Subject: Laser-guided robot vacuum with mop, new mid-range model

Hello,

Our retail customers want a robot that vacuums and mops family homes with hard floors, rugs and pets. It finds its way with a laser scanner. We plan 200,000 a year and need a factory cost under 100 dollars.

It has to drive under furniture with 110 mm of clearance, and turn round in a gap of 400 mm between chair legs. Dry and ready to run it should weigh less than 4 kg. Door sills go up to 20 mm. Children will lean on it, so 200 N on its top must do no harm.

We want at least 3,500 Pa of suction, an hour's run at full power, room for 350 ml of dust and 200 ml of water. The owner empties the dust and refills the water without turning the robot over, and clears hair from the brushes without tools. No water may drip when the robot stands still or when its water is taken out for filling.

It must work with two things that we already sell. The charging dock gives 20 V, 1 A through two contacts that touch from below, 85 mm apart and 122.5 mm ahead of the body's centre. The mop plate hooks into two sockets under the body, 222 mm apart and 84 mm behind the centre.

It has to pass IEC 60335-2-2, with flame-retardant plastic round battery and electronics, and the laser must be class 1.

Our factory machines and die casts light metals, moulds plastics, stamps, welds, paints and assembles electronics. Around us are suppliers of castings, springs, textiles, turned, sintered and headed parts, rubber, foam, extrusions, glass, motors and packaging.

Please send us a proposal.

The designer's answer:

Directions: nose toward -y, floor at z = 0, sizes in mm.

**1. What the brief means in numbers**
- I allow 3.4 kg dry. With 250 ml of water and 0.2 kg of dust that is 3.85 kg, or 38 N.
- At 55 W, an hour needs 55 Wh. Eight 18650 cells give 14.4 V × 5.2 Ah = 75 Wh, or 82 minutes. Four would give 41 minutes, so eight it is.

**2. A round body, 350 across**
A square nose sweeps more floor in corners. But with its axle half a width behind that nose, it could be only 400 / √2 = 283 wide to turn in a 400 gap, and the walls of the two wheel housings alone span 297. A round body of 350 leaves room for both. Its axle lies 6 behind the middle, so on the spot the nose sweeps a circle of 362. The deck stands at 80 and the scanner's cover at 97.

**3. Keeping the nose down when the tank is full**
The robot stands on two wheels and a front caster, 125 ahead of the axle. Battery and main board lie in front, the dust bin in the middle and the water tank round the rear. The centre of mass is then 20 ahead of the axle when dry, and 6 when bin and tank are full. The caster still carries 1.8 N (38 × 6 / 125), or 1.6 N when it is turned to the front.

One rear cassette for dust and water would be simpler to handle. It moves 0.2 kg of dust some 70 back, which costs 3.6 of those 6 mm, so it loses. The bin lifts out under the lid, and the tank slides out at the back.

**4. Wheels that drop, and the way of a load from above**
Fixed wheels lose the floor when a sill lifts the body. Each wheel therefore sits on an arm with 33 of drop. A tension spring of about 14 N, on a lever of 38 about the pivot, presses the wheel down with about 10 N.

Standing, each wheel carries about 14 N, so the arm rests on a post of the top shell, right over the axle. A weight on the robot goes through that post into the wheel. The pivot takes only the tilt, since the post stands 15 outboard of the wheel's middle. If 200 N all comes on one side, the wheel takes about 218 N, 6 from the bearing's middle. That gives about 1,100 N mm at the axle's step to 4.5, or 125 MPa, which cold-headed steel bears, as it yields at about 300.

**5. Wheel drive: cheap motors, shared gears**
- Need: a thick rug that drags with a fifth of the weight asks 0.13 N m a wheel. The most that a tyre can grip is 18 N × 0.7 × 0.035 m = 0.44 N m.
- Given: 0.17 N m rated at 80 rpm, or 0.29 m/s, and 0.5 N m peak.

A bought metal gearmotor would do this, but the price aim favours a brushed 370 motor and moulded spur gears of 50:1. One compound gear (12 and 46 teeth, module 0.6) serves both wheels and the roller.

The last stage is module 0.8 and 5.2 wide. At 0.5 N m its tooth force is 0.5 / 0.0136 = 37 N, or about 27 MPa at the root with a form factor of 0.33. With the other stages' wheel (46 teeth, module 0.6, 3.5 wide) it would be 52 MPa, too much for shocks on plastic teeth.

**6. A roller that rides over rugs**
A roller fixed to the chassis is either too high for hard floors or jams on rugs. Here the bristle roller (40 across) hangs in a carrier that swings on a pivot ahead of it, from 1 below the floor to 5 above. Its guard starts with a ramp of 30 degrees, and soft bellows join the carrier to the bin.

The roller needs 0.06 N m at 1,200 rpm, or 7.5 W. A 12 W motor drives it at 9:1. The idler's bore takes two tooth forces, 14 N in all, on 4 x 4 at 0.39 m/s. That is 0.35 MPa m/s, too much for dry plastic, so it is oiled sintered bronze.

The guard snaps on with four catches, so roller and hair come out without tools. The side brushes and the caster's roller snap out too.

**7. Suction**
The impeller is 60 across and turns at 24,000 rpm, so its rim runs at 75 m/s. With a pressure coefficient of 0.59, 0.59 × 1.2 × 75² gives about 4,000 Pa. An impeller of 50 would give about 2,800 Pa. The fan sits behind foam and a HEPA filter, so only clean air reaches it.

**8. Water that stays in**
A ball on an O-ring shuts the tank when it is drawn out, and a spigot on the body lifts the ball when it goes home. A peristaltic pump pinches the line when it stands. A gravity feed would save the pump, but would drip whenever the robot stops. Four nozzles wet the cloth.

**9. Knocks and stairs**
The bumper moves 4. Its ribs trip the two switches after 3.2, and stops on the chassis take the force while the levers still have 0.7 left. Four infrared sensors look for stairs. Switches at the arms stop the drives when the robot is lifted.

**10. Current, plugs and leads**
With all drives at their peaks, the robot takes 6.8 A. The fuse is 8 A, and the pack bears 10 A. Two-pole plugs differ by supply, so one for 14.4 V or 20 V doesn't fit a switch's socket. The leads to the rear and the hose from tank to pump pass beside the bin well. The four leads to the top shell have loops, so it lifts by 150 while still plugged in.

**How the pieces are made**
- Chassis, top shell, hatch, bumper, keys and the fan's vane ring: moulded PC-ABS V0, since they enclose battery and boards. General draft is 0.6 degrees, and side cores form grilles and cross holes.
- Lid, face plate, windows, bin and tank: moulded PC. The tank is two halves, welded.
- Wheels, wheel housings, roller carrier and guard, rear plate and most fan parts: moulded ABS. Wheel arms and their covers, small caps, tank catch, brush hubs and caster roller: acetal. The roller's drive case and cover, and the caster fork: PA6.
- Gears, apart from the bronze idler: moulded in acetal, PA6 and PA6-GF30.
- Tyres and side-brush arms: TPE, moulded over wheels and brush hubs.
- Duct, fan seat and pump cradle: pressed EPDM. Nozzles and fill plug: silicone.
- Axles, arm pegs and caster stem: headed from wire and zinc plated.
- Charging pads: stamped brass, nickel plated. Bumper spring: stamped stainless strip.
- Roller core: sawn from ABS tube and drilled for the bristle rows' 42 studs.
- Foams, felts and bin flap: die cut. Guard wires: bent stainless wire. Wheel, valve and catch springs: coiled wire. Rubber lip: cut from extruded EPDM.
- Bought: motors, fan motor, scanner, pump, battery pack, sensors, filter, bristles, bearings and screws.

**Order of assembly**
1. Build wheel modules, roller drive, fan, scanner, bin and tank aside.
2. Fit pads, sensors, water port and caster to the chassis.
3. Add side drives, wheel modules, and the carrier with its duct.
4. Fit fan deck, pump, speaker, bumper switches and main board, and plug in the leads.
5. Slide in the tank and drop in the bin. Plug in the top shell, lower it and screw it from below. Slide on the bumper and screw on its rim strip.
6. Fit battery and hatch, rear plate, roller, guard and side brushes.

For service, two screws free the battery hatch. Eight screws hold the top shell, four of them under the rear plate.

**Check against the brief**
- Clearance of 110: met, 97.
- Gap of 400: met, the rigid body sweeps 362. Soft bristles reach 43 further and bend.
- Under 4 kg: met, 3.4 kg dry.
- Sills of 20: to be tested. The bumper's ramp reaches up to 20.6, but the caster's axle is only 13 high, so the nose has to slide up first. That push can beat the bumper spring, which gives 1.5 N at rest and about 4 N where the switches trip, so it must be worked out before release; the ramp may have to move to the chassis.
- 200 N on top: missed as drawn, and to be tested once mended. The axles bear it, but with all of it on one side that wheel's ball bearing sees 218 × 23 / 17 = 295 N, over its static rating of some 280 N, so it must be a larger one, such as a 695. Lid, shell, caster and arm pivots are in doubt too, and need their sums. Right over the caster, 200 N gives its 3 mm pin about 100 × 11 / 2.65 = 415 MPa, so that must be thicker.
- 3,500 Pa: to be tested; about 4,000 expected.
- One hour at full power: met, 82 minutes at the cells' rated charge.
- Dust, 350 ml: met, about 400. Water, 200 ml: met, 250.
- Emptying and filling from above and behind, hair cleared without tools: met.
- No drips: to be tested.
- Dock and mop plate: pads at 85 and sockets at 222, in the places given. The fit isn't shown: I need the hooks' shape and the contacts' height from you.
- IEC 60335-2-2: to be tested. Flame-retardant plastic round battery and electronics: missed. Chassis, top shell and hatch are V0, and so are the keys over the board and the ring that holds the fan's driver board. Plain ABS would cost less for those two, but would miss this need, as the fan deck and the scanner's cover now do: both must become PC-ABS V0. The bought scanner and sensor modules, listed as ABS, need V0 cases too. Class 1 laser: met by the bought scanner.
- 100 dollars: not costed; that takes a priced parts list. Brushed motors, moulded gears and the shared compound gear serve it.
- 200,000 a year: not shown. The processes suit it, but cavities, assembly time and 42 × 200,000 = 8.4 million drilled stud holes are still to be planned.

Weak spots that stay open:
- The caster is light when tank and bin are full, and the mop plate's own weight isn't in that balance. Hung on its sockets, 3.85 × 6 / 78 = 0.3 kg would lift the caster, so please tell me what it weighs.
- The arm springs are weaker than the wheel loads, so a wheel over a hollow presses less. At full drop the lever is under 6 and the spring presses the wheel down with some 2 N at most, so its peg or post must move.
- The pump's and the scanner motor's plugs still fit each other's sockets. Both run on 5 V. The same goes for the roller's and the side brushes' plugs, the speaker's and the switches', and those of the two charging pads. Each kind needs its own key.

design.py (build123d, millimetres) builds the pieces and their assembly, and ends with product, the parts list, where each made piece names the folder of its shop programs. Its other words: bodies: what moves as one, the first standing still; joins: how the copies of a body hold; joints: a tree, each at 0 in the pose drawn; stops: copies that meet at the end of a range; couples: gears, screws, belts and cables; followers: pushed along until they touch; rolls: how it runs on the floor; springs: their two ends; cables: drawn only; order: each copy with the way it comes from, and how far; show: about six seconds of the product at work; along: threaded on before the wire is fixed; bends: pressed aside as the other moves; limbs: a latch, tab or flap that bends as part of its piece; yearly: how many are made in a year; spec: the ratings, loads, sizes and flows of such a product; drives: what moves each axis; tools: tool points with their payload. Part 1 of 4:

FILE: design.py
"""Round laser robot vacuum and mop, standing on the floor with its nose toward -y."""
from functools import cache
from math import acos, atan2, cos, degrees, dist, pi, radians, sin, sqrt, tan

from build123d import *


WALL, FLOOR, RIB, DRAFT = 2, 3, 1.6, 0.6
SIDES = (1, -1)

# Body
BUMPER_R, BODY_R, HEIGHT = 175, 173.5, 97
UNDER_Z, LEDGE_Z, FLANGE_Z, SEAM_Z, DECK_Z = 10, 18, 19.3, 58.5, 80  # heights
FLAT_Y, FLAT_R, LEDGE_R = 8, 149.5, 157.5  # the flat of the underside and the bank round it
NOSE_R, FLANGE_R, SHELL_NOSE_R = 155.5, 168, 167.6
BANK_BLEND, NOSE_RECESSES, NOSE_RECESS = 4, [(23, 31.5), (60, 65.5)], 0.8  # the blend at the bank's foot; recesses in the nose's band, by their angles, and their depth
GAP_IN, GAP_OUT = (159, -4), (173.5, 2)  # the body's edge behind the bumper's ends
PROUD_Z = 9.2  # pad frames and the rib behind the guard
SHELL_SCREWS = [(78.5, -125), (159, 11.5), (84.5, 87.5), (59, 119)]  # the last two lie under the rear plate
TUBE_Z = 62  # where the top shell stands on the chassis

# Bumper
BUMPER_TRAVEL, BUMPER_IN_R, BUMPER_WALL, BUMPER_Z, SHELF_Z = 4, 172.3, 3.2, 18.3, 22.6  # its lip is a ramp for a step of 20
BULKHEAD_R, BULKHEAD_X, BULKHEAD_Z, GUIDE_X, GUIDE_Y = (156.5, 159.5), 88, 41, 16, -155.5  # the wall behind the bumper and its slots
BUMPER_END_Y, STRIP_END_Y = -18.5, -7
STRIP_R, STRIP_Z = 162.5, (16.5, 19)
STRIP_SCREW_R, STRIP_SCREW_ANGLES = 167.5, (18, 55, 85.5)
WINDOW_X, WINDOW_Z = 120, (50, 66)  # infrared window
LEAF_Y, LEAF_T, LEAF_HALF, LEAF_Z, LEAF_SCREW = -160.5, 0.5, 56, (31, 39), (0, -155, 43)
LEAF_KNEE, LEAF_ANGLE, LEAF_PRELOAD = 8, 2, 2  # its wings are bent 2 degrees further than they sit: 1.5 N
KNOCK_SWITCH, KNOCK_RIB = (100, -123, 26), 10  # the ribs stand 10 from the switches' holes, and stop at 6: tripped, with 0.7 to spare
SWITCH_HOLE, SWITCH_W, LEVER_PIVOT, LEVER_ANGLE = 3.25, 5.8, (5.5, -4.7), 20  # D2F-L microswitch

# Sensors and charging pads
CLIFF_SENSORS = [(35.5, -146, 13), (153, -14, -90)]  # x, y and the way of the long side
CLIFF_L, CLIFF_W, CLIFF_Z, CLIFF_SEAT_Z, CLIFF_EAR = 19, 9, 15, 24, 15
IR_SENSORS = [(0, -157, 0), (-158, -44, -90)]  # dock receiver and wall sensor
IR_Z = 64
PAD_X, PAD_Y, PAD_L, PAD_W, PAD_T, PAD_Z = 42.5, -122.5, 26, 8, 0.4, 8.6
PAD_BEND, PAD_TAB = 0.5, 3  # inside radius, and the tabs that are folded over the floor

# Caster
CASTER_Y, CASTER_WELL_D, CASTER_D, CASTER_W, CASTER_TRAIL = -127.5, 48, 26, 21, 8.5
CASTER_ROOF_Z, CASTER_TOP_Z, STEM_D, CASTER_THROAT = 34, 46, 5, 2.4

# Battery and main board
HATCH_X, HATCH_Y, HATCH_SCREW, GRIP_X, GRIP_Y = 71.5, (-107.5, -49.5), (50, -55.8), 32.5, -60.5
BAY_X, BAY_Y, BAY_TOP_Z, TONGUE_X = 69.5, (-101.3, -62.3), 51, (40, 52)  # battery well
CELL_D, CELL_L = 18.5, 65.5  # sleeved 18650 cells
PACK_X, PACK_SOCKET, BLADE_PITCH = -1.25, (65.5, sum(BAY_Y) / 2), 4
BOARD_Z, BOARD_T, BOARD_X, BOARD_Y, BOARD_NOSE_X, BOARD_SHOULDER_Y = 59, 1.6, 72, (-149, -77), 50, -121
BOARD_SCREWS = [(55, -96), (16, -133)]
KEY_X, KEY_Y, KEY_D, KEY_SCREW_X, KEY_Z = 12, -118, 15, 34, 70

# Drive wheels
TYRE_D, TYRE_W, RIM_D, TREAD_BLOCKS, TREAD_BAND = 70, 17, 62, 36, 5
WHEEL_X, AXLE = 117.5, (6, TYRE_D / 2)  # the axle's y and z: under load the wheels swing back into their slots; hanging, they are at y = -10.3
# The centre of mass lies 20 ahead of the axle when dry, and 6 with a full tank and bin: the caster then still carries 1.6 N.
WELL_X, WELL_Y, SLOT_X, SLOT_Y = (107.5, 146), (-51.3, 23), 127.3, 44.5
ARM_X, ARM_SEAM, ARM_W, ARM_R = 127, 11, 17.5, 16.5  # the gear casing, from its inboard face
PIVOT, DROP_ANGLE, PEG = (-47, 41), 40, (-19.5, 70.2)  # 33 mm of drop
MODULE, PINION_TEETH, WHEEL_TEETH, SHIFT, TRAIN_ANGLE = 0.6, 12, 46, 0.3, 153  # three stages, 50 to 1
LAST_MODULE, LAST_PINION_TEETH, OUTPUT_TEETH = 0.8, 10, 34  # the last stage is coarser and wider: 27 MPa at the root under 0.5 N m
PINION_W, GEAR_W, LAST_PINION_W, OUTPUT_W = 4.5, 3.5, 5.5, 5.2
STAGE, LAST_STAGE = MODULE * (PINION_TEETH + WHEEL_TEETH) / 2, LAST_MODULE * (LAST_PINION_TEETH + OUTPUT_TEETH) / 2
AXLE_D, AXLE_END_D, AXLE_STEP, AXLE_L = 5, 4.5, 17, 33  # the end's knurl passes freely through wheel and bearing
MOTOR_SEAT, GEAR_LEVELS = 4.8, (1.9, 1.9, 6.9, 10.6)  # across the casing, from the axle to the motor
MOUNT_370, MOUNT_385, MOUNT_300 = (3, 0.5, 8.5), (2.5, 0.45, 8), (2, 0.4, 8)  # can motors: thread, pitch and radius of the two holes
HOUSING_Y, HOUSING_Z = (-59.5, 44.5), (24, 70.3)  # its walls rise to the top shell, which is the wheel's roof
HOUSING_SCREWS, HOUSING_EAR_ANGLES = [(133, -66.5), (122, 51.5), (153, 30)], (90, -90, 180)  # and the way from each to its wall
SPRING_X, SPRING_POST = 142, (39, 44.5)
DROP_SWITCH = (150.3, -11.9, 38.8)

# Main roller
ROLLER_Y, ROLLER_Z, ROLLER_D, CORE_D, ROLLER_HALF, ROW_ANGLES, ROW_TWIST = -23.5, 20, 40, 26, 79, (-96, -143, -180), 58
OPENING_X, OPENING_Y = 101.5, (-50, 21.5)
GUARD_X, GUARD_Y, GUARD_Z, MOUTH_X, MOUTH_HALF = 99.5, (-48.5, 19.3), (5, 6.8), 80, 16
WIRE_XS, WIRE_D, WIRE_HALF, WIRE_Z = (-48, -16, 16, 48), 1, 17.5, 3.5
GUARD_SLOT_Y = (-44.8, -42.3)
SKID_Y = -40  # the guard's front is a ramp of 30 degrees from the underside down to here
CATCH_X, CATCH_W, BEAD_Z = 56.5, 11, {-1: 20, 1: 16}  # the beads in front and behind
STUD_XS, STUD_D, STUD_ANGLE = range(-66, 67, 22), 2.5, 25  # the studs under each bristle row
SCRAPER_Y, LIP_X, SCRAPER_SCREWS = (-4.2, 13.5), 78.5, [(-66.5, 9), (0, 9), (66.5, 9)]
TROUGH_X, TROUGH_R, TROUGH_WALL = 82, 21, 1.8
CARRIER_PIVOT, HANG_ANGLE, FLOAT_ANGLE, CARRIER_CAP_Y = (-68, 24), 1.3, 6.4, -76  # the roller floats from 1 below the floor to 5 above
CARRIER_SCREWS, CARRIER_PAD = [(3.5, 14), (-12, 47)], 5.2
IDLER_TEETH, DRIVE_TEETH, ROLLER_TRAIN_ANGLE = 18, 28, 117  # 9 to 1
CASE_SEAM, CASE_W = 7, 12.3  # 2.3 clear of the left wheel's encoder
DUCT_X, DUCT_Z, THROAT_Y, SPIGOT_Y = 32.5, (24.5, 41.5), 1, 4.5  # the air's way to the bin
FOLD_DEPTH, FOLD_RISE, DUCT_WALL = 4.5, 2.4, 1.3  # the folds at the sides, which are sheared (flanks 0.6 thick), and above and below

# Side brushes
BRUSH_X, BRUSH_Y, BRUSH_R, BRUSH_ARM_R, HUB_D, DISH_R = 111, -91, 77, 30.5, 18.5, 35
BRUSH_ANGLES, BRUSH_Z, TUFT_DIP = {1: -94.5, -1: -87}, 5.8, 5.35  # the tufts as the floor holds them; free, they hang 3 lower
BRUSH_SQUARE, BRUSH_BARB_Z = 5, 20.5  # the gearmotor's output socket
SIDE_DRIVE_ANGLE, SIDE_DRIVE_EAR, SIDE_DRIVE_Z = 20, (11, 18), 24

# Bin and fan
BIN_WELL_X, BIN_WELL_Y, FLOOR_Z, BIN_WELL_TOP = 101, (24, 76), 18, 70.4
BIN_TOP, BIN_LID_Z, BIN_WALL, LATCH_Z = 73.6, 75, 2, 59  # 400 ml free before the filter
BIN_MAGNET = (-60, 50)  # x and z of the magnet that tells the reed switch that the bin is in
FILTER_X, FILTER_Y, FILTER_Z, FILTER_PAD, FILTER_SQUEEZE = 45, (61.6, 70.6), (22, 62), 3, 0.5
FAN_Y, FAN_D, FAN_INLET_D, FAN_Z, FAN_FLANGE_Z, FAN_EAR = 113.7, 69, 28, 27, (53, 56), 41
IMPELLER_R = 30  # 75 m/s at 24000 rpm, which gives 4000 Pa
NECK_R, NECK_GAP = (15.3, 16.3), 0.3  # the shroud's neck runs in a groove of the cover
CHAMBER_X, GRILLE_X, DECK_SCREW, FOAM_Y = 46.5, 42, (52.5, 100), (147, 155)

# Rear plate, tank and water
PLATE_X, PLATE_Y, PLATE_SHOULDER_Y = 100, (25.6, 153.5), 100
PLATE_SCREWS, NOZZLE_XS, NOZZLE_Y = [(90, 96.5), (39, 138.5)], (-60, -20, 20, 60), 55.7
TANK_X, TANK_Y, TANK_IN_Y, TANK_KNEE_Y, TANK_TIP_X, TANK_BLEND = (97, 127.3), 74.2, 152, 106.8, 132, 1.5
TANK_SEAM_Z, TANK_TOP_Z, TANK_WALL, TANK_STEP = 22, 57.7, 2, 1  # 250 ml
SOCKET_X, SOCKET_Y, STRAINER, STRAINER_EAR, STRAINER_ANGLE = 111, 84, (107.5, 108), 8, -15
FILL_HOLE, FILL_TAB_ANGLE, HOSE_BORE = (-60, 149), 205, 1
VALVE, VALVE_Y, VALVE_LIFT, VALVE_SPARE, VALVE_BALL, VALVE_SPRING = (112, 30), 76.35, 2.4, 0.7, 5.45, (7.1, 12.6)  # ball and spring from the valve's face, when open
CATCH_Y, CATCH_FLOOR_Z, CATCH_POST_X, CATCH_TRAVEL = 166, 30, 15, 2.5
PUMP, SPEAKER, CHANNEL_Z = (73, 104), (-141, 66, 38), 13.6
PORT, PORT_Z, PORT_D, PORT_H = (58, 85.5), 17.2, 11, 7.7

# Top
LID_R, LID_HINGE, LID_ANGLE, LID_SEAT_Z, FACE_X, FACE_Z, UNDER_DECK_Z = 165.5, (11, 77), 95, 73.7, 157, 77, 75
SCOOP_X, SCOOP_Z, TAB_X, TAB_Y = 22, 72.3, 15, 171.5  # finger scoop in the rim, and the lid's tab over it
FIN_XS, FIN_T, FIN_REACH = (147, 151), 2.2, 10  # the fins that stop the lid, and the end of their slot behind the hinge
SCANNER_Y, TURRET_D, TURRET_POST_R, COLLAR_R, SCANNER_Z = -38, 78, 35.5, 44.5, 71
SCANNER_EARS, SCANNER_MOTOR = [(21, -33), (21, 33), (-41, -8)], (-42, 22)

# Thread-forming screws: pilot, boss, clearance hole, head room
PILOT, BOSS, CLEAR, HEAD_ROOM = {2: 1.6, 2.2: 1.75, 2.6: 2.05, 2.9: 2.3}, {2: 4.8, 2.2: 5, 2.6: 5.8, 2.9: 6.4}, {2.2: 2.4, 2.6: 2.8, 2.9: 3.1}, {2.2: 4.8, 2.6: 5.8, 2.9: 7}


# ---------------------------------------------------------------- sketches and features
def pair(*points):
    """Each point and its mirror image on the other side of the robot."""
    return [(side * p[0], *p[1:]) for p in points for side in SIDES]


def polar(r, angle, about=(0, 0)):
    return about[0] + r * cos(radians(angle)), about[1] + r * sin(radians(angle))


def less(p, origin):
    return p[0] - origin[0], p[1] - origin[1]


def swung(p, angle, about):
    u, v = less(p, about)
    return polar(dist(p, about), degrees(atan2(v, u)) + angle, about)


def on_circle(r, v):
    return sqrt(r * r - v * v)


def rect(x0, x1, y0, y1, r=0):
    with BuildSketch() as sketch:
        with Locations(((x0 + x1) / 2, (y0 + y1) / 2)):
            Rectangle(abs(x1 - x0), abs(y1 - y0))
        if r:
            fillet(sketch.vertices(), r)
    return sketch.sketch


def disc(d, *centres):
    with BuildSketch() as sketch:
        with Locations(*centres or [(0, 0)]):
            Circle(d / 2)
    return sketch.sketch


def outline(*steps, r=0):
    """A closed outline: a point is reached by a line, a list [through, to] by an arc."""
    with BuildSketch() as sketch:
        with BuildLine():
            here = steps[0]
            for step in (*steps[1:], steps[0]):
                if isinstance(step, list):
                    ThreePointArc(here, *step)
                    here = step[1]
                elif dist(here, step) > 1e-6:
                    Line(here, step)
                    here = step
        make_face()
        if r:
            fillet(sketch.vertices(), r)
    return sketch.sketch


def hull(*circles):
    """The outline of a belt round circles (centre, radius), given anticlockwise."""
    normals = [degrees(atan2(b[1] - a[1], b[0] - a[0]) - acos((ra - rb) / dist(a, b))) for (a, ra), (b, rb) in zip(circles, circles[1:] + circles[:1])]
    steps = []
    for (centre, r), first, last in zip(circles, normals[-1:] + normals, normals):
        steps += [polar(r, first, centre), [polar(r, first + (last - first) % 360 / 2, centre), polar(r, last, centre)]]
    return outline(*steps)


def grown(sketch, amount):
    with BuildSketch() as result:
        add(sketch)
        offset(amount=amount, kind=Kind.INTERSECTION)
    return result.sketch


def both(sketch):
    return sketch + sketch.mirror(Plane.YZ)


def gear_outline(teeth, shift, gap_on_x=False, module=MODULE):
    """Involute teeth of 20 degrees, thinned for the backlash of moulded gears."""
    pitch = module * teeth / 2
    base, root, tip = pitch * cos(radians(20)), pitch - module * (1.25 - shift), pitch + module * (1 + shift)
    involute = lambda r: tan(a := acos(min(base / r, 1))) - a
    half = lambda r: degrees((pi / 2 + 2 * shift * tan(radians(20)) - 0.12) / teeth + involute(pitch) - involute(r))
    middle, steps = (root + tip) / 2, []
    for k in range(teeth):
        a = (k + gap_on_x / 2) * 360 / teeth
        steps += [polar(root, a - half(root)), [polar(middle, a - half(middle)), polar(tip, a - half(tip))],
                  polar(tip, a + half(tip)), [polar(middle, a + half(middle)), polar(root, a + half(root))]]
    return outline(*steps)


def prism(sketch, z0, z1, draft=DRAFT, on=Plane.XY):
    """A sketch extruded from z0 to z1, and narrowing on the way by the draft."""
    solids = []
    for face in sketch.faces():
        solid = Solid.extrude(face.moved(Location((0, 0, z0))), (0, 0, z1 - z0))
        if draft:
            solid = solid.draft([f for f in solid.faces() if abs(f.normal_at().Z) < 0.01], Plane((0, 0, z0), z_dir=(0, 0, z1 - z0)), draft)
        solids.append(solid.moved(on.location))
    return Part(solids)


def turned(*profile, at=(0, 0)):
    """A profile of (radius, z) revolved about an upright axis."""
    return Solid.revolve(outline(*profile).face().moved(Plane.XZ.location), 360, Axis.Z).rotate(Axis.Z, 90).moved(Location(at))


def pad(*sizes, **where):
    add(prism(*sizes, **where))


def pocket(*sizes, **where):
    add(prism(*sizes, **where), mode=Mode.SUBTRACT)


def boss(screw, points, z0, z1, floor):
    """Screw bosses from z0 to z1, with pilot holes cored down to the floor."""
    pad(disc(BOSS[screw] + 2 * abs(z1 - z0) * tan(radians(1)), *points), z0, z1, 1)
    pocket(disc(PILOT[screw], *points), z1, floor, 0.5)


def screw_cup(screw, points, z0, seat, z1):
    """Sunk seats for screws that come from below: the head bears at the seat, the cup ends at z1."""
    pad(disc(HEAD_ROOM[screw] + 2.6, *points), z0 + 1, z1)
    pocket(disc(HEAD_ROOM[screw], *points), z0, seat)
    pocket(disc(CLEAR[screw], *points), seat, z1, 0)


def nipple(root, tip, at=(0, 0)):
    """A barb for silicone hose of 2.5 x 3.5."""
    step = (root + tip) / 2
    add(turned((0, root), (1.6, root), (1.6, step), (1.85, step), (1.5, tip), (0, tip), at=at))
    pocket(disc(HOSE_BORE, at), tip, root, -DRAFT)


FRONT = Plane.XZ  # sketches of (x, z), extruded toward the nose
ACROSS = Plane.YZ  # sketches of (y, z), extruded toward +x
STRIP_SCREWS = pair(*[polar(STRIP_SCREW_R, a - 90) for a in STRIP_SCREW_ANGLES])
CLIFF_PLACES = [Location((side * x, y), 90 + side * (a - 90)) for x, y, a in CLIFF_SENSORS for side in SIDES]
CLIFF_SCREWS = pair(*[polar(CLIFF_EAR, a, (x, y)) for x, y, a in CLIFF_SENSORS])
IR_PLACES = [Location((x, y, IR_Z), a) for x, y, a in IR_SENSORS]
IR_SCREWS = [polar(11.5, a + 180, (x, y)) for x, y, a in IR_SENSORS]
SIDE_DRIVES = {side: Location((side * BRUSH_X, BRUSH_Y), 90 + side * (90 + SIDE_DRIVE_ANGLE)) for side in SIDES}
SIDE_DRIVE_SCREWS = [tuple((SIDE_DRIVES[side] * Pos(SIDE_DRIVE_EAR[0], k * SIDE_DRIVE_EAR[1])).position)[:2] for side in SIDES for k in SIDES]
BIN_MIDDLE = sum(BIN_WELL_Y) / 2 - 0.3
CARRIER_STOP = swung((CARRIER_SCREWS[1][0] + 3.5, CARRIER_SCREWS[1][1] + 3.5), FLOAT_ANGLE, CARRIER_PIVOT)
TURRET_POSTS = [polar(TURRET_POST_R, a, (0, SCANNER_Y)) for a in range(45, 360, 90)]
SCANNER_SCREWS = [(x, y + SCANNER_Y) for x, y in SCANNER_EARS]


# ---------------------------------------------------------------- skin
@cache
def rear_skin(inset=0):
    """All that lies above the flat, the bank and the ledge of the rear half."""
    centre = (FLAT_R - BANK_BLEND * tan(radians(22.5)), UNDER_Z + BANK_BLEND)
    foot = [(FLAT_R - 0.4 * inset, UNDER_Z + inset)] if inset else [(centre[0], UNDER_Z), [polar(BANK_BLEND, -67.5, centre), polar(BANK_BLEND, -45, centre)]]
    return turned((0, UNDER_Z + inset), *foot, (LEDGE_R - 0.4 * inset, LEDGE_Z + inset), (260, LEDGE_Z + inset), (260, HEIGHT), (0, HEIGHT), at=(0, FLAT_Y))


@cache
def skin(inset=0):
    """All that lies above the underside: a long ramp and a steep band at the nose, the bank at the rear."""
    z = FLANGE_Z + inset
    with BuildPart() as body:
        add(turned((0, UNDER_Z + inset), (FLAT_R - 0.2 * inset, UNDER_Z + inset), (FLAT_R + 26 - 0.2 * inset, UNDER_Z + 10 + inset), (260, UNDER_Z + 10 + inset), (260, HEIGHT), (0, HEIGHT), at=(0, FLAT_Y)))
        add(turned((0, 0), (NOSE_R - 6.5 - 1.1 * inset, 0), (NOSE_R - 6.5 - 1.1 * inset + z / 2, z), (0, z)), mode=Mode.INTERSECT)
        pad(rect(-200, 200, -200, 200), z, HEIGHT, 0)
        pocket(rect(-300, 300, GAP_IN[1] + 1 - inset * 0.7, 300), 0, HEIGHT, 0)
        add(rear_skin(inset) & prism(rect(-200, 200, GAP_IN[1] + 1 - inset * 0.7, 200), 0, HEIGHT, 0))
    return body.part


def dish(inset=0):
    """The recess round a side brush, with a low mound in its middle."""
    with BuildSketch() as rim:
        add(disc(2 * (DISH_R + 0.9 * inset)))
        add(rect(-50, 24 + inset, -24 - inset, 50), mode=Mode.INTERSECT)
    with BuildPart() as recess:
        pad(rim.sketch, UNDER_Z + inset / 2 - 0.2, UNDER_Z + 4 + inset, 40)
        add(turned((0, UNDER_Z + 1 + inset), (12, UNDER_Z + 1 + inset), (36, UNDER_Z + 5 + inset), (0, UNDER_Z + 5 + inset)), mode=Mode.SUBTRACT)
    right = recess.part.moved(Location((BRUSH_X, BRUSH_Y)))
    return [right, right.mirror(Plane.YZ)]


def plate_plan(more=0):
    x, y0, y1 = PLATE_X + more, PLATE_Y[0] - more, PLATE_Y[1] + more
    return outline((8 - x, y0), (x - 8, y0), (x, y0 + 10), (x, PLATE_SHOULDER_Y + more / 2), [(0, y1), (-x, PLATE_SHOULDER_Y + more / 2)], (-x, y0 + 10), r=6)


def tank_plan(more=0, rim=BODY_R - 0.2):
    """The tank's crescent with its two wings; a larger rim runs out through the back of the body."""
    inner, outer, front, tip = TANK_X[0] - more, TANK_X[1] + more, TANK_Y - more, TANK_TIP_X + (rim - BODY_R) * 0.7 + 1.4 * more
    right = [(inner, PLATE_SHOULDER_Y - more / 2), (inner, front + 3.8 + 0.6 * more), (inner + 3.8 + 0.6 * more, front), (outer, front), (outer, TANK_KNEE_Y - 0.4 * more), (tip, on_circle(rim, tip))]
    left = [(-x, y) for x, y in right[::-1]]
    return outline(*right, [(0, rim), left[0]], *left[1:], [(0, TANK_IN_Y - more), right[0]])


def body_plan(nose_r, rear_r, *gap):
    """A nose and a rear arc, joined on each side by the points of the gap behind the bumper."""
    right = [(on_circle(nose_r, gap[0][1]), gap[0][1]), *gap, GAP_IN, (on_circle(rear_r, GAP_OUT[1]), GAP_OUT[1])]
    left = [(-x, y) for x, y in right[::-1]]
    return outline(*right, [(0, rear_r), left[0]], *left[1:], [(0, -nose_r), right[0]])


def wheel_opening(more=0):
    x0, x1, y0 = WELL_X[0] - more, WELL_X[1] + more, WELL_Y[0] - more
    return both(outline((x0, y0), (x1, y0), (x1, WELL_Y[1] + more), (SLOT_X + more, WELL_Y[1] + more), (SLOT_X + more, SLOT_Y + more), (x0, SLOT_Y + more), r=1.5))


def hatch_plan(more=0):
    return rect(-HATCH_X - more, HATCH_X + more, HATCH_Y[0] - more, HATCH_Y[1] + 10, 4 + more) & rect(-90, 90, -120, HATCH_Y[1] + more)


def tongue_slots():
    """Slots down the front of the battery well, for the hatch's tongues."""
    return prism(both(rect(TONGUE_X[0] - 0.5, TONGUE_X[1] + 0.5, BAY_Y[0] - 4, BAY_Y[0] + 1)), UNDER_Z + 2 * WALL, BAY_TOP_Z + FLOOR + 1, -1.5)


def socket_hole():
    x, y = PACK_SOCKET
    return prism(rect(x - 2.5, x + 2.5, y - 6.5, y + 6.5), BAY_TOP_Z, BAY_TOP_Z + FLOOR, 0)


def speaker_grille():
    with BuildSketch() as slots:
        with Locations(SPEAKER[1:]), GridLocations(5, 1, 5, 1):
            SlotOverall(20, 2.6, rotation=90)
    return prism(slots.sketch, SPEAKER[0] - 4, -200, 0, on=ACROSS)


# ---------------------------------------------------------------- chassis and covers
def chassis_room():
    """Open all round the nose, walled in behind the bumper's ends and along the tank."""
    r, y = BODY_R - FLOOR, GAP_IN[1] + 2
    right = [(190, -190), (190, y), (150, y), (150, y + FLOOR), (163, y + FLOOR), (on_circle(r, 4), 4)]
    left = [(-x, y) for x, y in right[::-1]]
    return outline(*right, [(0, r), left[0]], *left[1:]) - tank_plan(FLOOR + 0.4, 185)


def make_chassis():
    caster, floor, seat, brushes = (0, CASTER_Y), UNDER_Z + FLOOR, UNDER_Z + WALL, pair((BRUSH_X, BRUSH_Y))
    bay, well = rect(-BAY_X, BAY_X, *BAY_Y, 3), rect(-BIN_WELL_X, BIN_WELL_X, *BIN_WELL_Y, 10)
    plan = body_plan(FLANGE_R + 0.1, BODY_R + 0.1, (163.5, -16.3), (160.5, -9)) - tank_plan(0.4, 180)
    (hatch_x, hatch_y), (knock_x, knock_y, knock_z), (speaker_x, speaker_y, speaker_z) = HATCH_SCREW, KNOCK_SWITCH, SPEAKER
    with BuildPart() as chassis:
        pad(rect(-180, 180, -180, 180), UNDER_Z - 1, SEAM_Z, 0)
        add(skin(FLOOR) & prism(chassis_room(), UNDER_Z, SEAM_Z + 1, -DRAFT), mode=Mode.SUBTRACT)
        # the backs of the recesses in the underside
        add(dish(WALL))
        pad(hatch_plan(2.3), UNDER_Z, seat + WALL)
        pad(plate_plan(2.3), UNDER_Z, FLOOR_Z)
        pad(rect(-BAY_X - FLOOR, BAY_X + FLOOR, BAY_Y[0] - FLOOR, BAY_Y[1] + 2.2, 5), UNDER_Z, BAY_TOP_Z + FLOOR)
        pad(disc(CASTER_WELL_D + 2 * WALL, caster), UNDER_Z, CASTER_ROOF_Z + FLOOR)
        pad(wheel_opening(WALL), UNDER_Z, HOUSING_Z[0])
        with Locations(*CLIFF_PLACES):
            pad(rect(-CLIFF_L / 2 - 2, CLIFF_L / 2 + 2, -CLIFF_W / 2 - 1.8, CLIFF_W / 2 + 1.8, 2.5), UNDER_Z, CLIFF_SEAT_Z)
        # bulkhead with the bumper's guides, and ribs
        pad(disc(2 * BULKHEAD_R[1]) - disc(2 * BULKHEAD_R[0]) & rect(-BULKHEAD_X, BULKHEAD_X, -180, 0), FLANGE_Z + 1, BULKHEAD_Z)
        pad(both(rect(GUIDE_X - 4.2, GUIDE_X + 4.2, -157.5, GUIDE_Y + BUMPER_TRAVEL + 2)), UNDER_Z, SHELF_Z + 8)
        add(prism(both(rect(GUIDE_X - 1.9, GUIDE_X + 1.9, -170, GUIDE_Y + BUMPER_TRAVEL - 0.1)), floor, BULKHEAD_Z, -DRAFT) & skin(FLOOR), mode=Mode.SUBTRACT)
        pad(both(rect(68, 68 + WALL, -142, BAY_Y[0]) + rect(BIN_WELL_X + 1, 180, 59, 59 + WALL)), UNDER_Z, FLANGE_Z + FLOOR - 0.5)
        pad(both(rect(TANK_X[1] + 2, 180, 86, 86 + 2.4)), UNDER_Z, SEAM_Z - 4)
        # bin well, fan chamber, the pump's pocket and the speaker's baffle
        pad(rect(-BIN_WELL_X - FLOOR, BIN_WELL_X + FLOOR, BIN_WELL_Y[0] - 2.4, BIN_WELL_Y[1] + 2.6, 12.6), UNDER_Z, BIN_WELL_TOP)
        pad(both(rect(CHAMBER_X, CHAMBER_X + 2.6, BIN_WELL_Y[1] + 1, TANK_IN_Y)), FLOOR_Z - 1, SEAM_Z)
        pocket(well, FLOOR_Z, BIN_WELL_TOP, -DRAFT)
        pocket(rect(-DUCT_X - 1.7, DUCT_X + 1.7, 15, 30) + rect(-GRILLE_X, GRILLE_X, 70, 82), DUCT_Z[0] - 1.7, BIN_WELL_TOP, -DRAFT)
        pocket(rect(VALVE[0] - 3.1, VALVE[0] + 3.1, 68, 78), VALVE[1] - 3, SEAM_Z, -DRAFT)
        pocket(both(rect(BIN_WELL_X - 1, BIN_WELL_X + 5, BIN_MIDDLE - 9.7, BIN_MIDDLE + 9.7)), LATCH_Z - 4.5, BIN_WELL_TOP, -DRAFT)  # for the bin's latches
        pad(disc(26, PUMP), FLOOR_Z - 1, FLOOR_Z + 8)
        pocket(disc(22, PUMP), FLOOR_Z, FLOOR_Z + 8, -DRAFT)
        pad(rect(speaker_x - WALL, speaker_x + 2.5, speaker_y - 17.5, 87) + rect(-180, speaker_x, speaker_y - 17.5, speaker_y - 15.3), UNDER_Z, speaker_z + 14)
        for r, x in ((12, speaker_x - 3), (14.1, speaker_x + 3)):
            pocket(hull(((speaker_y, speaker_z), r), ((speaker_y, SEAM_Z), r + 0.3)), speaker_x, x, 0, on=ACROSS)
        # towers and bosses
        pad(disc(11.4, *pair(*SHELL_SCREWS)), UNDER_Z, TUBE_Z)
        pad(disc(9.4, *pair(DECK_SCREW)), FLOOR_Z - 1, SEAM_Z)
        pad(disc(10, caster), CASTER_ROOF_Z, CASTER_TOP_Z)
        boss(2.6, pair(*HOUSING_SCREWS), UNDER_Z, HOUSING_Z[0], 17.3)
        boss(2.6, SIDE_DRIVE_SCREWS, UNDER_Z, SIDE_DRIVE_Z, 16.5)
        boss(2.2, CLIFF_SCREWS, UNDER_Z, CLIFF_SEAT_Z + 1.2, 16)
        boss(2.6, pair(BOARD_SCREWS[0]), BAY_TOP_Z + 1, BOARD_Z, BAY_TOP_Z + 1)
        pad(both(rect(BAY_X - 0.6, BAY_X + 1.4, BAY_Y[0] - 1, -88)), BAY_TOP_Z + 1, BOARD_Z)  # under the plugs at the board's sides
        boss(2.6, pair(BOARD_SCREWS[1]), CASTER_ROOF_Z + 1, BOARD_Z, CASTER_ROOF_Z + FLOOR)
        boss(2.6, [LEAF_SCREW[:2]], UNDER_Z, LEAF_SCREW[2], FLANGE_Z + 1.5)
        pad(both(rect(hatch_x - 6, hatch_x + 6, hatch_y - 7, OPENING_Y[0])), seat + 1, seat + 4)
        pad(disc(BOSS[2.6], *pair(HATCH_SCREW)), seat + 3, seat + 11)
        for screw, to_wall in zip(PLATE_SCREWS, (0, 68)):
            pad(both(hull((screw, BOSS[2.6] / 2), (polar(2.8, to_wall, screw), BOSS[2.6] / 2 - 0.3))), FLOOR_Z - 1, FLOOR_Z + 6)
        # saddles and lower stops of the roller carrier
        pad(both(rect(TROUGH_X - 4.3, TROUGH_X - 0.3, CARRIER_CAP_Y + 2, CARRIER_PIVOT[0] + 6)), UNDER_Z, CARRIER_PIVOT[1] + 3.1)
        boss(2.6, pair((TROUGH_X - 3.5, CARRIER_CAP_Y)), UNDER_Z, CARRIER_PIVOT[1] + 3.1, 15)
        for side in SIDES:
            pocket(hull((CARRIER_PIVOT, 3.05), ((CARRIER_PIVOT[0], 40), 3.25)), side * TROUGH_X, side * (TROUGH_X - 5), 0, on=ACROSS)
        pad(both(rect(TROUGH_X - 2, TROUGH_X + 5, -56, -54)), UNDER_Z, swung((-54, CARRIER_PIVOT[1] - 5), -HANG_ANGLE, CARRIER_PIVOT)[1])
        # stands of the bumper switches, and the stops that take a knock before the switches bottom
        pad(both(rect(knock_x - 7.5, knock_x - 4.5, knock_y - KNOCK_RIB + BUMPER_TRAVEL - 0.15, knock_y + 1.2)), UNDER_Z, knock_z - 0.2)
        pad(both(rect(knock_x - 5.2, knock_x + 5.2, knock_y - 1.7, knock_y + 1.7)), UNDER_Z, knock_z)
        boss(2, pair((knock_x - SWITCH_HOLE, knock_y)), UNDER_Z, knock_z, knock_z - 5)
        pad(disc(1.9, *pair((knock_x + SWITCH_HOLE, knock_y))), knock_z, knock_z + 3, 0)
        # trimmed to the skin
        add(skin(), mode=Mode.INTERSECT)
        pad(both(rect(WELL_X[1] + 0.5, 158.8, -26, GAP_IN[1] + 1.8, 2)), FLANGE_Z + 0.5, CLIFF_Z - 2)
        add(prism(plan, UNDER_Z - 1, DECK_Z), mode=Mode.INTERSECT)
        # recesses and wells
        add(dish(), mode=Mode.SUBTRACT)
        for a, b in NOSE_RECESSES:
            sector = outline((0, 0), polar(180, a - 90), polar(180, b - 90)) & disc(2 * STRIP_R + 4) - disc(2 * NOSE_R + 2)
            add(prism(both(sector), UNDER_Z, FLANGE_Z + 2) - skin(NOSE_RECESS), mode=Mode.SUBTRACT)
        pad(disc(22, *brushes), floor + 1.5, UNDER_Z + 0.4)
        pad(both(rect(PAD_X - 16.2, PAD_X + 16.2, PAD_Y - 7.2, PAD_Y + 7.2, 2.5)), UNDER_Z, PROUD_Z, 25)
        pad(rect(-92, 92, OPENING_Y[1], OPENING_Y[1] + 2.6), UNDER_Z, PROUD_Z, 0)
        pocket(hatch_plan(0.3), UNDER_Z, seat, 0)
        pocket(plate_plan(0.3), UNDER_Z, FLOOR_Z - FLOOR)
        pocket(bay, seat, BAY_TOP_Z)
        with Locations((0, sum(BAY_Y) / 2)), GridLocations(1, CELL_D, 1, 2):
            pad(rect(CELL_L + 1.35, BAY_X + 1, -1.1, 1.1), BAY_TOP_Z + 1, seat + 10)
        pocket(disc(CASTER_WELL_D, caster), UNDER_Z, CASTER_ROOF_Z)
        add([tongue_slots(), socket_hole(), speaker_grille()], mode=Mode.SUBTRACT)
        pocket(disc(HEAD_ROOM[2.9] + 0.3, *pair(*SHELL_SCREWS)), UNDER_Z, TUBE_Z - WALL, 0.5)
        pocket(disc(5.6, *pair(DECK_SCREW)), FLOOR_Z - FLOOR, SEAM_Z - 8)
        pocket(both(rect(hatch_x - 4.4, hatch_x + 4.4, hatch_y - 4.4, OPENING_Y[0] + 5, 4)), seat, seat + 2)
        # openings
        pocket(wheel_opening(), UNDER_Z - 1, HOUSING_Z[0], -DRAFT)
        pocket(rect(-OPENING_X, OPENING_X, *OPENING_Y, 1.5) + rect(-GRIP_X - 2.5, GRIP_X + 2.5, GRIP_Y + 0.5, OPENING_Y[0] + 1), UNDER_Z - 1, seat + WALL + 0.5, 0)
        with Locations(*pair((PAD_X, PAD_Y))):  # a pedestal behind each charging pad, and slots for its legs
            crown = PAD_L / 2 - PAD_T - PAD_BEND
            pad(rect(-crown, crown, -PAD_W / 2, PAD_W / 2), PROUD_Z, PAD_Z + PAD_T, 0)
            pocket(rect(-7.5, 7.5, -PAD_W / 2, PAD_W / 2, 1), floor, floor - 1.5)
            pocket(both(rect(crown, PAD_L / 2 + 0.2, -PAD_W / 2 - 0.2, PAD_W / 2 + 0.2)), PROUD_Z, floor, -1)
        with Locations(*CLIFF_PLACES):
            pocket(rect(-CLIFF_L / 2 - 0.15, CLIFF_L / 2 + 0.15, -CLIFF_W / 2 - 0.15, CLIFF_W / 2 + 0.15, 1.2), UNDER_Z, CLIFF_SEAT_Z + 2, -DRAFT)
        pocket(disc(14, *[(x, y + 2) for x, y in STRIP_SCREWS[:4]]) - disc(2 * BULKHEAD_R[1] + 0.2), UNDER_Z, SHELF_Z, 0)
        pocket(disc(12.4, *brushes), UNDER_Z, floor + 5, -DRAFT)
        pocket(disc(STEM_D + 0.15, caster), CASTER_ROOF_Z, CASTER_TOP_Z, 0)
        pocket(disc(CLEAR[2.9], *pair(*SHELL_SCREWS)) + disc(PILOT[2.6], *pair(DECK_SCREW)), SEAM_Z - 9, TUBE_Z, 0)
        pocket(disc(PILOT[2.6], *pair(HATCH_SCREW, *PLATE_SCREWS)), seat, FLOOR_Z + 7, 0)
        pocket(disc(PORT_D + 0.1, PORT), PORT_Z, FLOOR_Z, 0)
        pocket(disc(4.6, PORT), PORT_Z, FLOOR_Z - FLOOR, -20)
    return chassis.part


def make_battery_hatch():
    top = UNDER_Z + WALL
    with BuildPart() as hatch:
        pad(hatch_plan(), top, UNDER_Z, 0)
        pad(rect(2 - BAY_X, BAY_X - 2, BAY_Y[0] + 2.5, BAY_Y[1] - 2.5, 2), top, UNDER_Z + FLOOR, 0)
        pad(rect(-GRIP_X - 1.8, GRIP_X + 1.8, GRIP_Y + 0.8, HATCH_Y[1]), UNDER_Z + 1, top + 4)
        pocket(rect(-GRIP_X, GRIP_X, GRIP_Y + 2.6, HATCH_Y[1] + 5, 1.5), UNDER_Z, top + 2.2)
        pocket(rect(-GRIP_X - 1, GRIP_X + 1, GRIP_Y, HATCH_Y[1] + 5, 2.5), UNDER_Z, UNDER_Z + 1, 40)
        pocket(disc(CASTER_WELL_D + 0.2, (0, CASTER_Y)), UNDER_Z, top, 0)
        screw_cup(2.6, pair(HATCH_SCREW), UNDER_Z, top + 0.4, top + 2)
        # tongues
        y = BAY_Y[0] + 0.2
        for x0, x1 in (TONGUE_X, (-TONGUE_X[1], -TONGUE_X[0])):
            pad(outline((y, top), (y + 1.2, top), (y + 1.2, top + 3.4), (y - 1.2, top + 3.4), (y - 1.7, top + 2.8), (y - 1.7, top + 2.1), (y, top + 2.1)), x0, x1, 0, on=ACROSS)
    return hatch.part


def channel_plan(width):
    """The water channel over the nozzles, with its branch to the spigot."""
    r = width / 2
    return hull(((NOZZLE_XS[0] - 1, NOZZLE_Y), r), ((NOZZLE_XS[-1] + 5, NOZZLE_Y), r)) + hull(((PORT[0], NOZZLE_Y + 3), r - 2), (PORT, r - 2))


def make_rear_plate():
    top, nozzles = UNDER_Z + WALL, [(x, NOZZLE_Y) for x in NOZZLE_XS]
    with BuildPart() as plate:
        pad(plate_plan(), top, UNDER_Z, 0)
        screw_cup(2.6, pair(*PLATE_SCREWS), UNDER_Z, top + 1, FLOOR_Z - FLOOR)
        # water channel and ribs
        pad(channel_plan(12) - channel_plan(9), top, CHANNEL_Z, 0)
        pad(rect(-88, 88, PLATE_Y[0] + 5, PLATE_Y[0] + 6.6) + rect(-45, 45, 100, 101.6) + both(rect(80, 81.6, PLATE_Y[0] + 6, 76)), top, FLOOR_Z - FLOOR)
        pocket(disc(5, *nozzles), UNDER_Z, top, 0)
        pocket(disc(7.2, *nozzles), UNDER_Z, UNDER_Z + 0.8, 0)
    return plate.part


def make_channel_cover():
    with BuildPart() as cover:
        pad(channel_plan(12), CHANNEL_Z, CHANNEL_Z + 1.2, 0)
        pad(channel_plan(8.8) - channel_plan(7), CHANNEL_Z, CHANNEL_Z - 0.8, 0)  # tongue that locates it for welding
        add(turned((0, CHANNEL_Z + 1), (2.16, CHANNEL_Z + 1), (2.09, PORT_Z + 4.5), (1.6, PORT_Z + 5.5), (0, PORT_Z + 5.5), at=PORT))  # spigot
        pocket(disc(2, PORT), CHANNEL_Z, PORT_Z + 5.5, 1)
    return cover.part


def make_water_port():
    """Bonded into the floor over an O-ring. The pump's hose goes on while the body is open; the rear plate's spigot plugs in from below."""
    r = PORT_D / 2
    with BuildPart() as port:
        add(turned((3.75, 0), (r, 0), (r, 1.2), (r - 0.3, 3.8), (3.7, 4.2), (3.6, PORT_H), (0, PORT_H), (0, PORT_H - 1.3), (2.25, PORT_H - 1.3), (2.3, 2.5), (3.75, 2.5)))
        pocket(disc(1.4), PORT_H - 1.3, PORT_H, 0)
        nipple(PORT_H, PORT_H + 5)
    return port.part


def make_nozzle():
    with BuildPart() as nozzle:
        add(turned((0.7, 0.5), (1.6, 0), (2.2, 0), (2.4, 0.2), (3.5, 0.2), (3.5, 0.8), (2.65, 0.8), (2.65, WALL), (2.95, WALL + 0.1), (2.95, WALL + 0.3), (2.2, 2.8), (0.7, 2.8)))  # a bead holds it in the plate
    return nozzle.part


def lid_plan(r, y):
    return disc(2 * r) & rect(-200, 200, y, 200)


def vents():
    """The exhaust grille in the back of the top shell."""
    with BuildSketch() as slots:
        with Locations((0, 65.5)), GridLocations(6, 1, 15, 1):
            SlotOverall(9, 3.4, rotation=90)
    return prism(slots.sketch, -145, -200, 0, on=FRONT)


def lid_pin_holes(d, x0, x1):
    return [prism(disc(d, LID_HINGE), side * x0, side * x1, 0, on=ACROSS) for side in SIDES]


def fin_slots():
    y = LID_HINGE[0]
    return prism(both(rect(FIN_XS[0] - 0.5, FIN_XS[1] + FIN_T + 0.5, y - 11, y + FIN_REACH)), LID_SEAT_Z - FLOOR, FACE_Z, -DRAFT)


def face_plan(more=0):
    """The gloss plate over the front half, round the scanner's collar."""
    collar = disc(2 * (COLLAR_R + 0.3 - more), (0, SCANNER_Y)) + rect(more - 16, 16 - more, SCANNER_Y, 20)
    return (disc(2 * (LID_R + more)) & rect(-FACE_X - more, FACE_X + more, -200, LID_HINGE[0] - 3.4 + 3 * more)) - collar

def make_top_shell():
    under, scanner, edge_y = UNDER_DECK_Z, (0, SCANNER_Y), LID_HINGE[0] - 3.3
    plan = body_plan(SHELL_NOSE_R, BODY_R - 0.4, (163, -14), (GAP_IN[0], -10))
    with BuildPart() as shell:
        pad(plan, SEAM_Z + 0.2, DECK_Z)
        add(turned((0, 50), (180, 50), (180, DECK_Z - 10), (BODY_R - 3, DECK_Z - 0.5), (BODY_R - 5, DECK_Z), (0, DECK_Z)), mode=Mode.INTERSECT)
        with BuildPart(mode=Mode.SUBTRACT):
            pad(grown(plan, -2.4), SEAM_Z, DECK_Z - WALL)
            add(turned((0, 50), (177, 50), (177, DECK_Z - 9.8), (BODY_R - 4.5, DECK_Z - WALL), (0, DECK_Z - WALL)), mode=Mode.INTERSECT)
            pocket(lid_plan(LID_R + 2.5, edge_y - 2.5), DECK_Z, LID_SEAT_Z - FLOOR)
            pocket(rect(-180, 180, -180, edge_y), DECK_Z, under, 0)
        pocket(rect(-180, 180, -180, -11.8), SEAM_Z, DECK_Z - 8)
        # collar of the scanner
        pocket(disc(2 * COLLAR_R - 5, scanner), under, DECK_Z, 0)
        add(turned((32.5, DECK_Z - 0.5), (38.5, DECK_Z - 0.5), (COLLAR_R - 2.5, DECK_Z - 2), (COLLAR_R, DECK_Z - 2), (COLLAR_R, DECK_Z), (TURRET_D / 2, DECK_Z + 2), (32.5, DECK_Z + 2), at=scanner))
        boss(2.9, pair(SHELL_SCREWS[0]), under + 0.5, TUBE_Z, under)
        boss(2.9, pair(*SHELL_SCREWS[1:]), LID_SEAT_Z - 1.5, TUBE_Z, LID_SEAT_Z - 2.5)
        boss(2.6, SCANNER_SCREWS, DECK_Z - 0.3, SCANNER_Z, DECK_Z - 2.2)
        boss(2.2, pair((KEY_SCREW_X, KEY_Y)), under + 0.5, KEY_Z, under + 0.8)
        boss(2.2, IR_SCREWS, under + 0.5, IR_Z, under - 2)
        # posts that stop the roller carrier, pads for the lid's pins, and ribs round the lid's stops
        with Locations(*pair((TROUGH_X + 1.2, CARRIER_STOP[0]))):
            pad(rect(-4, 4, -1.1, 1.1) + rect(-1.1, 1.1, -4, 4), under + 0.5, CARRIER_STOP[1])
        pad(both(rect(LID_R, 170.6, LID_HINGE[0] - 4, LID_HINGE[0] + 4)), DECK_Z - 1.6, LID_SEAT_Z - FLOOR)
        pad(both(rect(154.4, 156.8, edge_y - 2, 28) + rect(FIN_XS[0] - 0.8, 168.8, 26, 28.4)), LID_SEAT_Z - 1, LID_SEAT_Z - 9.5)
        # posts over the axles: they stop the arms, so a weight on the robot goes straight into the wheels; ribs that close the wheel wells
        with Locations(*pair((ARM_X + 5.7, AXLE[0]))):
            pad(rect(-5.2, 5.2, -1.2, 1.2) + rect(-1.2, 1.2, -4, 4), under + 0.5, AXLE[1] + ARM_R - 2)
        for side in SIDES:
            pocket(Location(PIVOT) * casing_plan(), side * ARM_X, side * (ARM_X + ARM_SEAM + 1), 0, on=ACROSS)
        ribs = rect(WELL_X[0] - 2.1, WELL_X[0] - 0.3, on_arm(TRAIN[3])[0] + 8, edge_y - 1) + rect(WELL_X[0] - 2.1, WELL_X[1], HOUSING_Y[0] - 2.1, HOUSING_Y[0] - 0.3)
        pad(both(ribs), under + 0.5, LID_SEAT_Z - FLOOR)
        pocket(both(rect(WHEEL_X - TYRE_W / 2 - 1, WHEEL_X + TYRE_W / 2 + 1, 0, edge_y + 7)), LID_SEAT_Z - FLOOR, TYRE_D + 1.7)
        # scoop for the finger that lifts the lid
        pad(rect(-SCOOP_X - WALL, SCOOP_X + WALL, LID_R - 1, 180) & disc(2 * BODY_R - 4), DECK_Z - 1.8, LID_SEAT_Z - FLOOR)
        pocket(rect(-SCOOP_X, SCOOP_X, LID_R - 6, 190, 4), SCOOP_Z, DECK_Z, -3)
        # seats of the lid and the face plate, and openings
        pocket(lid_plan(LID_R + 0.5, edge_y), DECK_Z, LID_SEAT_Z)
        pocket(lid_plan(LID_R - 10, edge_y + 8) - both(rect(135, 180, 0, 35)), LID_SEAT_Z, LID_SEAT_Z - FLOOR + WALL, 0)
        pocket(face_plan(0.2), DECK_Z, FACE_Z, 1)
        pocket(bin_plan(-2.4), LID_SEAT_Z - FLOOR, LID_SEAT_Z, 0)
        pocket(disc(CLEAR[2.2], *TURRET_POSTS) + disc(KEY_D + 1.2, *pair((KEY_X, KEY_Y))), under, DECK_Z + 2, 0)
        add([vents(), fin_slots(), *lid_pin_holes(2.96, LID_R - 1, 180)], mode=Mode.SUBTRACT)
    return shell.part


def make_face_plate():
    with BuildPart() as plate:
        pad(face_plan(), FACE_Z, DECK_Z, 1)
        pocket(disc(KEY_D + 0.4, *pair((KEY_X, KEY_Y))), DECK_Z, FACE_Z, 1)
    return plate.part


def make_lid():
    y, z = LID_HINGE
    with BuildPart() as lid:
        pad(lid_plan(LID_R, y - 3), LID_SEAT_Z, DECK_Z)
        chamfer(lid.faces().sort_by(Axis.Z)[-1].edges().filter_by(GeomType.CIRCLE), 0.8)
        pocket(lid_plan(LID_R - 2.4, y + 1), LID_SEAT_Z, DECK_Z - FLOOR)
        pocket(lid_plan(LID_R - 3, y + 14), DECK_Z - FLOOR, DECK_Z - WALL, 0)
        pad(both(rect(LID_R - 12, LID_R - 1, y - 2, y + 2.8)), DECK_Z - 1, z - 2.6)
        for x in FIN_XS:  # ribs that lead the stop's load into the plate
            pad(both(rect(x, x + FIN_T, y, on_circle(LID_R - 1, x + FIN_T))), DECK_Z - 1, LID_SEAT_Z + 0.2)
        pocket(outline((y, z + 3), [polar(3, 135, LID_HINGE), (y - 3, z)], [polar(3, 225, LID_HINGE), (y, z - 3)], (y + 6, z - 3), (y + 8, z - 5), (y - 5, z - 5), (y - 5, z + 5), (y, z + 5)), -180, 180, 0, on=ACROSS)
        pocket(disc(60, (0, LID_R + 24)), LID_SEAT_Z, DECK_Z - FLOOR, 0)  # finger notch
        pad(rect(-TAB_X, TAB_X, LID_R - 2.8, 180) & rect(-TAB_X, TAB_X, 150, TAB_Y, 4), DECK_Z - FLOOR, DECK_Z)  # tab over the shell's scoop
        # fins, whose hooks meet the underside of the shell's seat when the lid is open
        hook = [swung((y + reach, LID_SEAT_Z - FLOOR), -LID_ANGLE, LID_HINGE) for reach in (FIN_REACH + 3, FIN_REACH - 0.3)]
        fin = outline((y - 3, z), (y - 3, z - 2.5), (y - 10.5, z - 2.5), (y - 10.3, z - 10), (y - 8.4, z - 12.3), *hook, (y - 2.8, z - 9.1), (y + 8, z - 3), (y + 8, z))
        for side in SIDES:
            for x in FIN_XS:
                pad(fin, side * x, side * (x + FIN_T), 0, on=ACROSS)
        add(lid_pin_holes(3.15, LID_R - 12, 180), mode=Mode.SUBTRACT)
    return lid.part


def make_scanner_cover():
    r, posts = TURRET_D / 2, [less(p, (0, SCANNER_Y)) for p in TURRET_POSTS]
    with BuildPart() as cover:
        add(turned((0, HEIGHT - WALL), (r - 3.5, HEIGHT - WALL), (r - 1.9, HEIGHT - 3.5), (r - 1.8, HEIGHT - 6), (r, HEIGHT - 6), (r - 0.1, HEIGHT - 3),
                   [(r - 1, HEIGHT - 0.9), (r - 3, HEIGHT)], (26, HEIGHT), (25.5, HEIGHT - 0.4), (25, HEIGHT), (0, HEIGHT)))
        boss(2.2, posts, HEIGHT - 1.7, DECK_Z + 2, HEIGHT - WALL)
    return cover.part


def make_keys():
    """Power and home keys on springy arms, with plungers down to the board's switches."""
    z, x, keys = KEY_Z, KEY_SCREW_X, pair((KEY_X, KEY_Y))
    with BuildPart() as part:
        with Locations((0, KEY_Y)):
            pad(rect(-x - 3.5, x + 3.5, -13, 13, 4) - rect(3.5 - x, x - 3.5, -10, 10, 2) + both(rect(KEY_X, x, -2.5, 2.5)), z - 1.2, z, 0)
        pad(disc(KEY_D, *keys), z - 1.2, DECK_Z + 0.3, 1)
        pocket(disc(KEY_D - 2.6, *keys), z - 1.2, DECK_Z - 1.2, 1)
        pad(disc(3.6, *keys), DECK_Z - 1, BOARD_Z + BOARD_T + 5.25, 1)
        pocket(disc(CLEAR[2.2], *pair((x, KEY_Y))), z - 1.2, z, 0)
    return part.part


# ---------------------------------------------------------------- bumper
def bumper_radii(z):
    """Inside and outside radius of the bumper's drafted wall."""
    lean = (z - SHELF_Z) * tan(radians(DRAFT))
    return BUMPER_R - BUMPER_WALL + lean, BUMPER_R - lean


def window_opening():
    return prism(rect(-WINDOW_X, WINDOW_X, *WINDOW_Z), 110, 200, 0, on=FRONT)


def wall_sensor_slot():
    y = IR_SENSORS[1][1]
    return prism(rect(y - 11, y + 7, IR_Z - 10, IR_Z - 2, 2), -160, -200, 0, on=ACROSS)


def make_bumper():
    shelf = SHELF_Z
    inner, outer = bumper_radii(DECK_Z - 1)
    x, y, z = KNOCK_SWITCH
    with BuildPart() as bumper:
        add(turned((BUMPER_IN_R + 0.05, BUMPER_Z), (BUMPER_R, shelf - 2), (BUMPER_R, shelf), (outer, DECK_Z - 1), (outer - 0.7, DECK_Z), (inner, DECK_Z),
                   (BUMPER_R - BUMPER_WALL, shelf + 1.8), (166.3, shelf + 1.8), (166.3, shelf), (BUMPER_IN_R, shelf)))
        pocket(rect(-180, 180, BUMPER_END_Y, 180), BUMPER_Z, DECK_Z, -DRAFT)
        pad(both((disc(2 * BUMPER_R - 3) - disc(2 * BUMPER_R - 8.6)) & rect(0, 180, BUMPER_END_Y - 4, STRIP_END_Y)), shelf, DECK_Z - 1)
        pad(both(rect(165, 172, BUMPER_END_Y - 3, STRIP_END_Y - 3)), shelf, shelf + 1.8, 0)
        pad(disc(5.6, *STRIP_SCREWS), shelf, shelf + 7)
        pad(disc(5.6, *STRIP_SCREWS), shelf, STRIP_Z[1] + 1, 0)
        pocket(disc(PILOT[2.2], *STRIP_SCREWS), STRIP_Z[1], shelf + 6, 0.5)
        # tongues that run in the bulkhead, and ribs that press the switches
        pad(both(rect(GUIDE_X - 1.6, GUIDE_X + 1.6, -172.5, GUIDE_Y)), shelf, shelf + 7)
        pad(both(rect(x - 7.2, x - 4.8, -on_circle(BUMPER_IN_R + 1, x - 4.8), y - KNOCK_RIB)), shelf, z + 6)
        add([window_opening(), wall_sensor_slot()], mode=Mode.SUBTRACT)
    return bumper.part


def make_bumper_window():
    z0, z1 = WINDOW_Z
    (in0, out0), (in1, out1) = bumper_radii(z0), bumper_radii(z1)
    with BuildPart() as window:
        add(turned((in0 - 1.3, z0 - 2), (in0 - 0.05, z0 - 2), (in0 - 0.05, z0 + 0.1), (out0, z0 + 0.1), (out1, z1 - 0.1), (in1 - 0.05, z1 - 0.1), (in1 - 0.05, z1 + 2), (in1 - 1.25, z1 + 2)))
        add(prism(rect(0.1 - WINDOW_X, WINDOW_X - 0.1, -180, 0), z0 - 2, z1 + 2), mode=Mode.INTERSECT)
    return window.part


def make_rim_strip():
    z0, z1 = STRIP_Z
    with BuildPart() as strip:
        with BuildSketch(Plane.XY.offset(z0)):
            add(disc(2 * BUMPER_IN_R - 0.4) - disc(2 * STRIP_R))
            add(rect(-180, 180, STRIP_END_Y, 180), mode=Mode.SUBTRACT)
            add(both(outline((150, -38), (159, -36), (162.3, -29), (164, -20), (164, 0), (150, 0))), mode=Mode.SUBTRACT)
            add([rect(-3.5, 3.5, -STRIP_R - 1.5, -150).rotate(Axis.Z, side * a) for a in (24, 30.5) for side in SIDES], mode=Mode.SUBTRACT)
        extrude(amount=z1 - z0)
        pad(disc(6.6, *STRIP_SCREWS), z0, z1 + 1, 0)
        add(turned((169, z0), (BUMPER_IN_R + 1, z0), (BUMPER_IN_R + 1, z1 - 0.2)), mode=Mode.SUBTRACT)  # it carries on the bumper's ramp
        pocket(disc(4.5, *STRIP_SCREWS), z0, z0 + 2, 0)
        pocket(disc(CLEAR[2.2], *STRIP_SCREWS), z0, z1 + 1, 0)
    return strip.part


def make_bumper_spring():
    """A leaf with two wings, and a tab bent back over its post."""
    r, t, (x, y, z) = 4 * LEAF_T, LEAF_T, LEAF_SCREW
    tip = LEAF_Y - (LEAF_HALF - LEAF_KNEE) * tan(radians(LEAF_ANGLE))
    back = [(-LEAF_HALF, tip), (-LEAF_KNEE, LEAF_Y), (LEAF_KNEE, LEAF_Y), (LEAF_HALF, tip)]
    with BuildPart() as leaf:
        pad(outline(*back, *[(u, v - t) for u, v in back[::-1]]), *LEAF_Z, 0)
        add(prism(rect(-LEAF_HALF, LEAF_HALF, *LEAF_Z, 1), 150, 170, 0, on=FRONT), mode=Mode.INTERSECT)
        centre = (LEAF_Y + r, z - r)
        pad(outline((LEAF_Y, LEAF_Z[1]), (LEAF_Y, z - r), [polar(r, 135, centre), (LEAF_Y + r, z)], (y + 4, z), (y + 4, z + t), (LEAF_Y + r, z + t),
                    [polar(r + t, 135, centre), (LEAF_Y - t, z - r)], (LEAF_Y - t, LEAF_Z[1])), -5, 5, 0, on=ACROSS)
        pocket(disc(CLEAR[2.6], (x, y)), z, z + t, 0)
    return leaf.part


# ---------------------------------------------------------------- sensors, pads, switches
def make_sensor_window():
    l, w = CLIFF_L / 2, CLIFF_W / 2
    with BuildPart() as window:
        pad(rect(-l, l, -w, w, 1.2), CLIFF_SEAT_Z, CLIFF_Z)
        pad(rect(-l - 1.8, l + 1.8, -w, w, 1.2), CLIFF_SEAT_Z, CLIFF_SEAT_Z + 1.2, 0)
        pocket(rect(1.2 - l, l - 1.2, 1.2 - w, w - 1.2, 0.5), CLIFF_SEAT_Z + 1.2, CLIFF_Z + 1.6)
        pocket(both(rect(1, 7, -2.6, 2.6)), CLIFF_Z, CLIFF_Z + 0.5, 0)
    return window.part


def make_cliff_sensor():
    z = CLIFF_SEAT_Z + 1.2
    with BuildPart() as sensor:
        pad(rect(-11, CLIFF_EAR + 3, -4.3, 4.3, 1), z, z + 1.2, 0)
        pad(rect(-7.9, 7.9, -3, 3), CLIFF_Z + 2, z, 0)
        pocket(both(rect(1.5, 6.5, -2.2, 2.2)), CLIFF_Z + 2, CLIFF_Z + 6, 0)
        pad(disc(3, *pair((4, 0))), CLIFF_Z + 3, CLIFF_Z + 6, 0)
        pad(rect(-4, 4, -2.2, 2.2), z + 1.2, z + 6, 0)
        pocket(disc(CLEAR[2.2], (CLIFF_EAR, 0)), z, z + 1.2, 0)
    return sensor.part


def make_ir_sensor():
    with BuildPart() as sensor:
        pad(rect(-7, 7, -4, 4, 1), -10, 0, 0)
        pad(rect(-14.5, 0, -3, 3, 1), -1.6, 0, 0)
        pad(disc(4.5, *pair((3.3, -6))), 4, 5.5, 0, on=FRONT)
        pocket(disc(CLEAR[2.2], (-11.5, 0)), -1.6, 0, 0)
    return sensor.part


def make_charging_pad(clinched=True):
    """A brass strip that lies on its pedestal; its legs go up through the floor and are folded over, and the lead is soldered to one."""
    x, r, top = (PAD_L - PAD_T) / 2, PAD_BEND + PAD_T / 2, UNDER_Z + FLOOR - PAD_Z + PAD_T / 2
    leg = [(x, top), (x - r - PAD_TAB, top)] if clinched else [(x, top + (pi / 2 - 1) * r + PAD_TAB)]
    with BuildPart() as contact:
        with BuildSketch(FRONT):
            with BuildLine():
                FilletPolyline(*[(-u, v) for u, v in leg[::-1]], (-x, PAD_T / 2), (x, PAD_T / 2), *leg, radius=r)
            trace(line_width=PAD_T)
        extrude(amount=PAD_W / 2, both=True)
    return contact.part


def make_reed_switch():
    with BuildPart() as switch:
        pad(rect(-11.5, 11.5, -3, 3, 1), 0, 4, 0)
    return switch.part
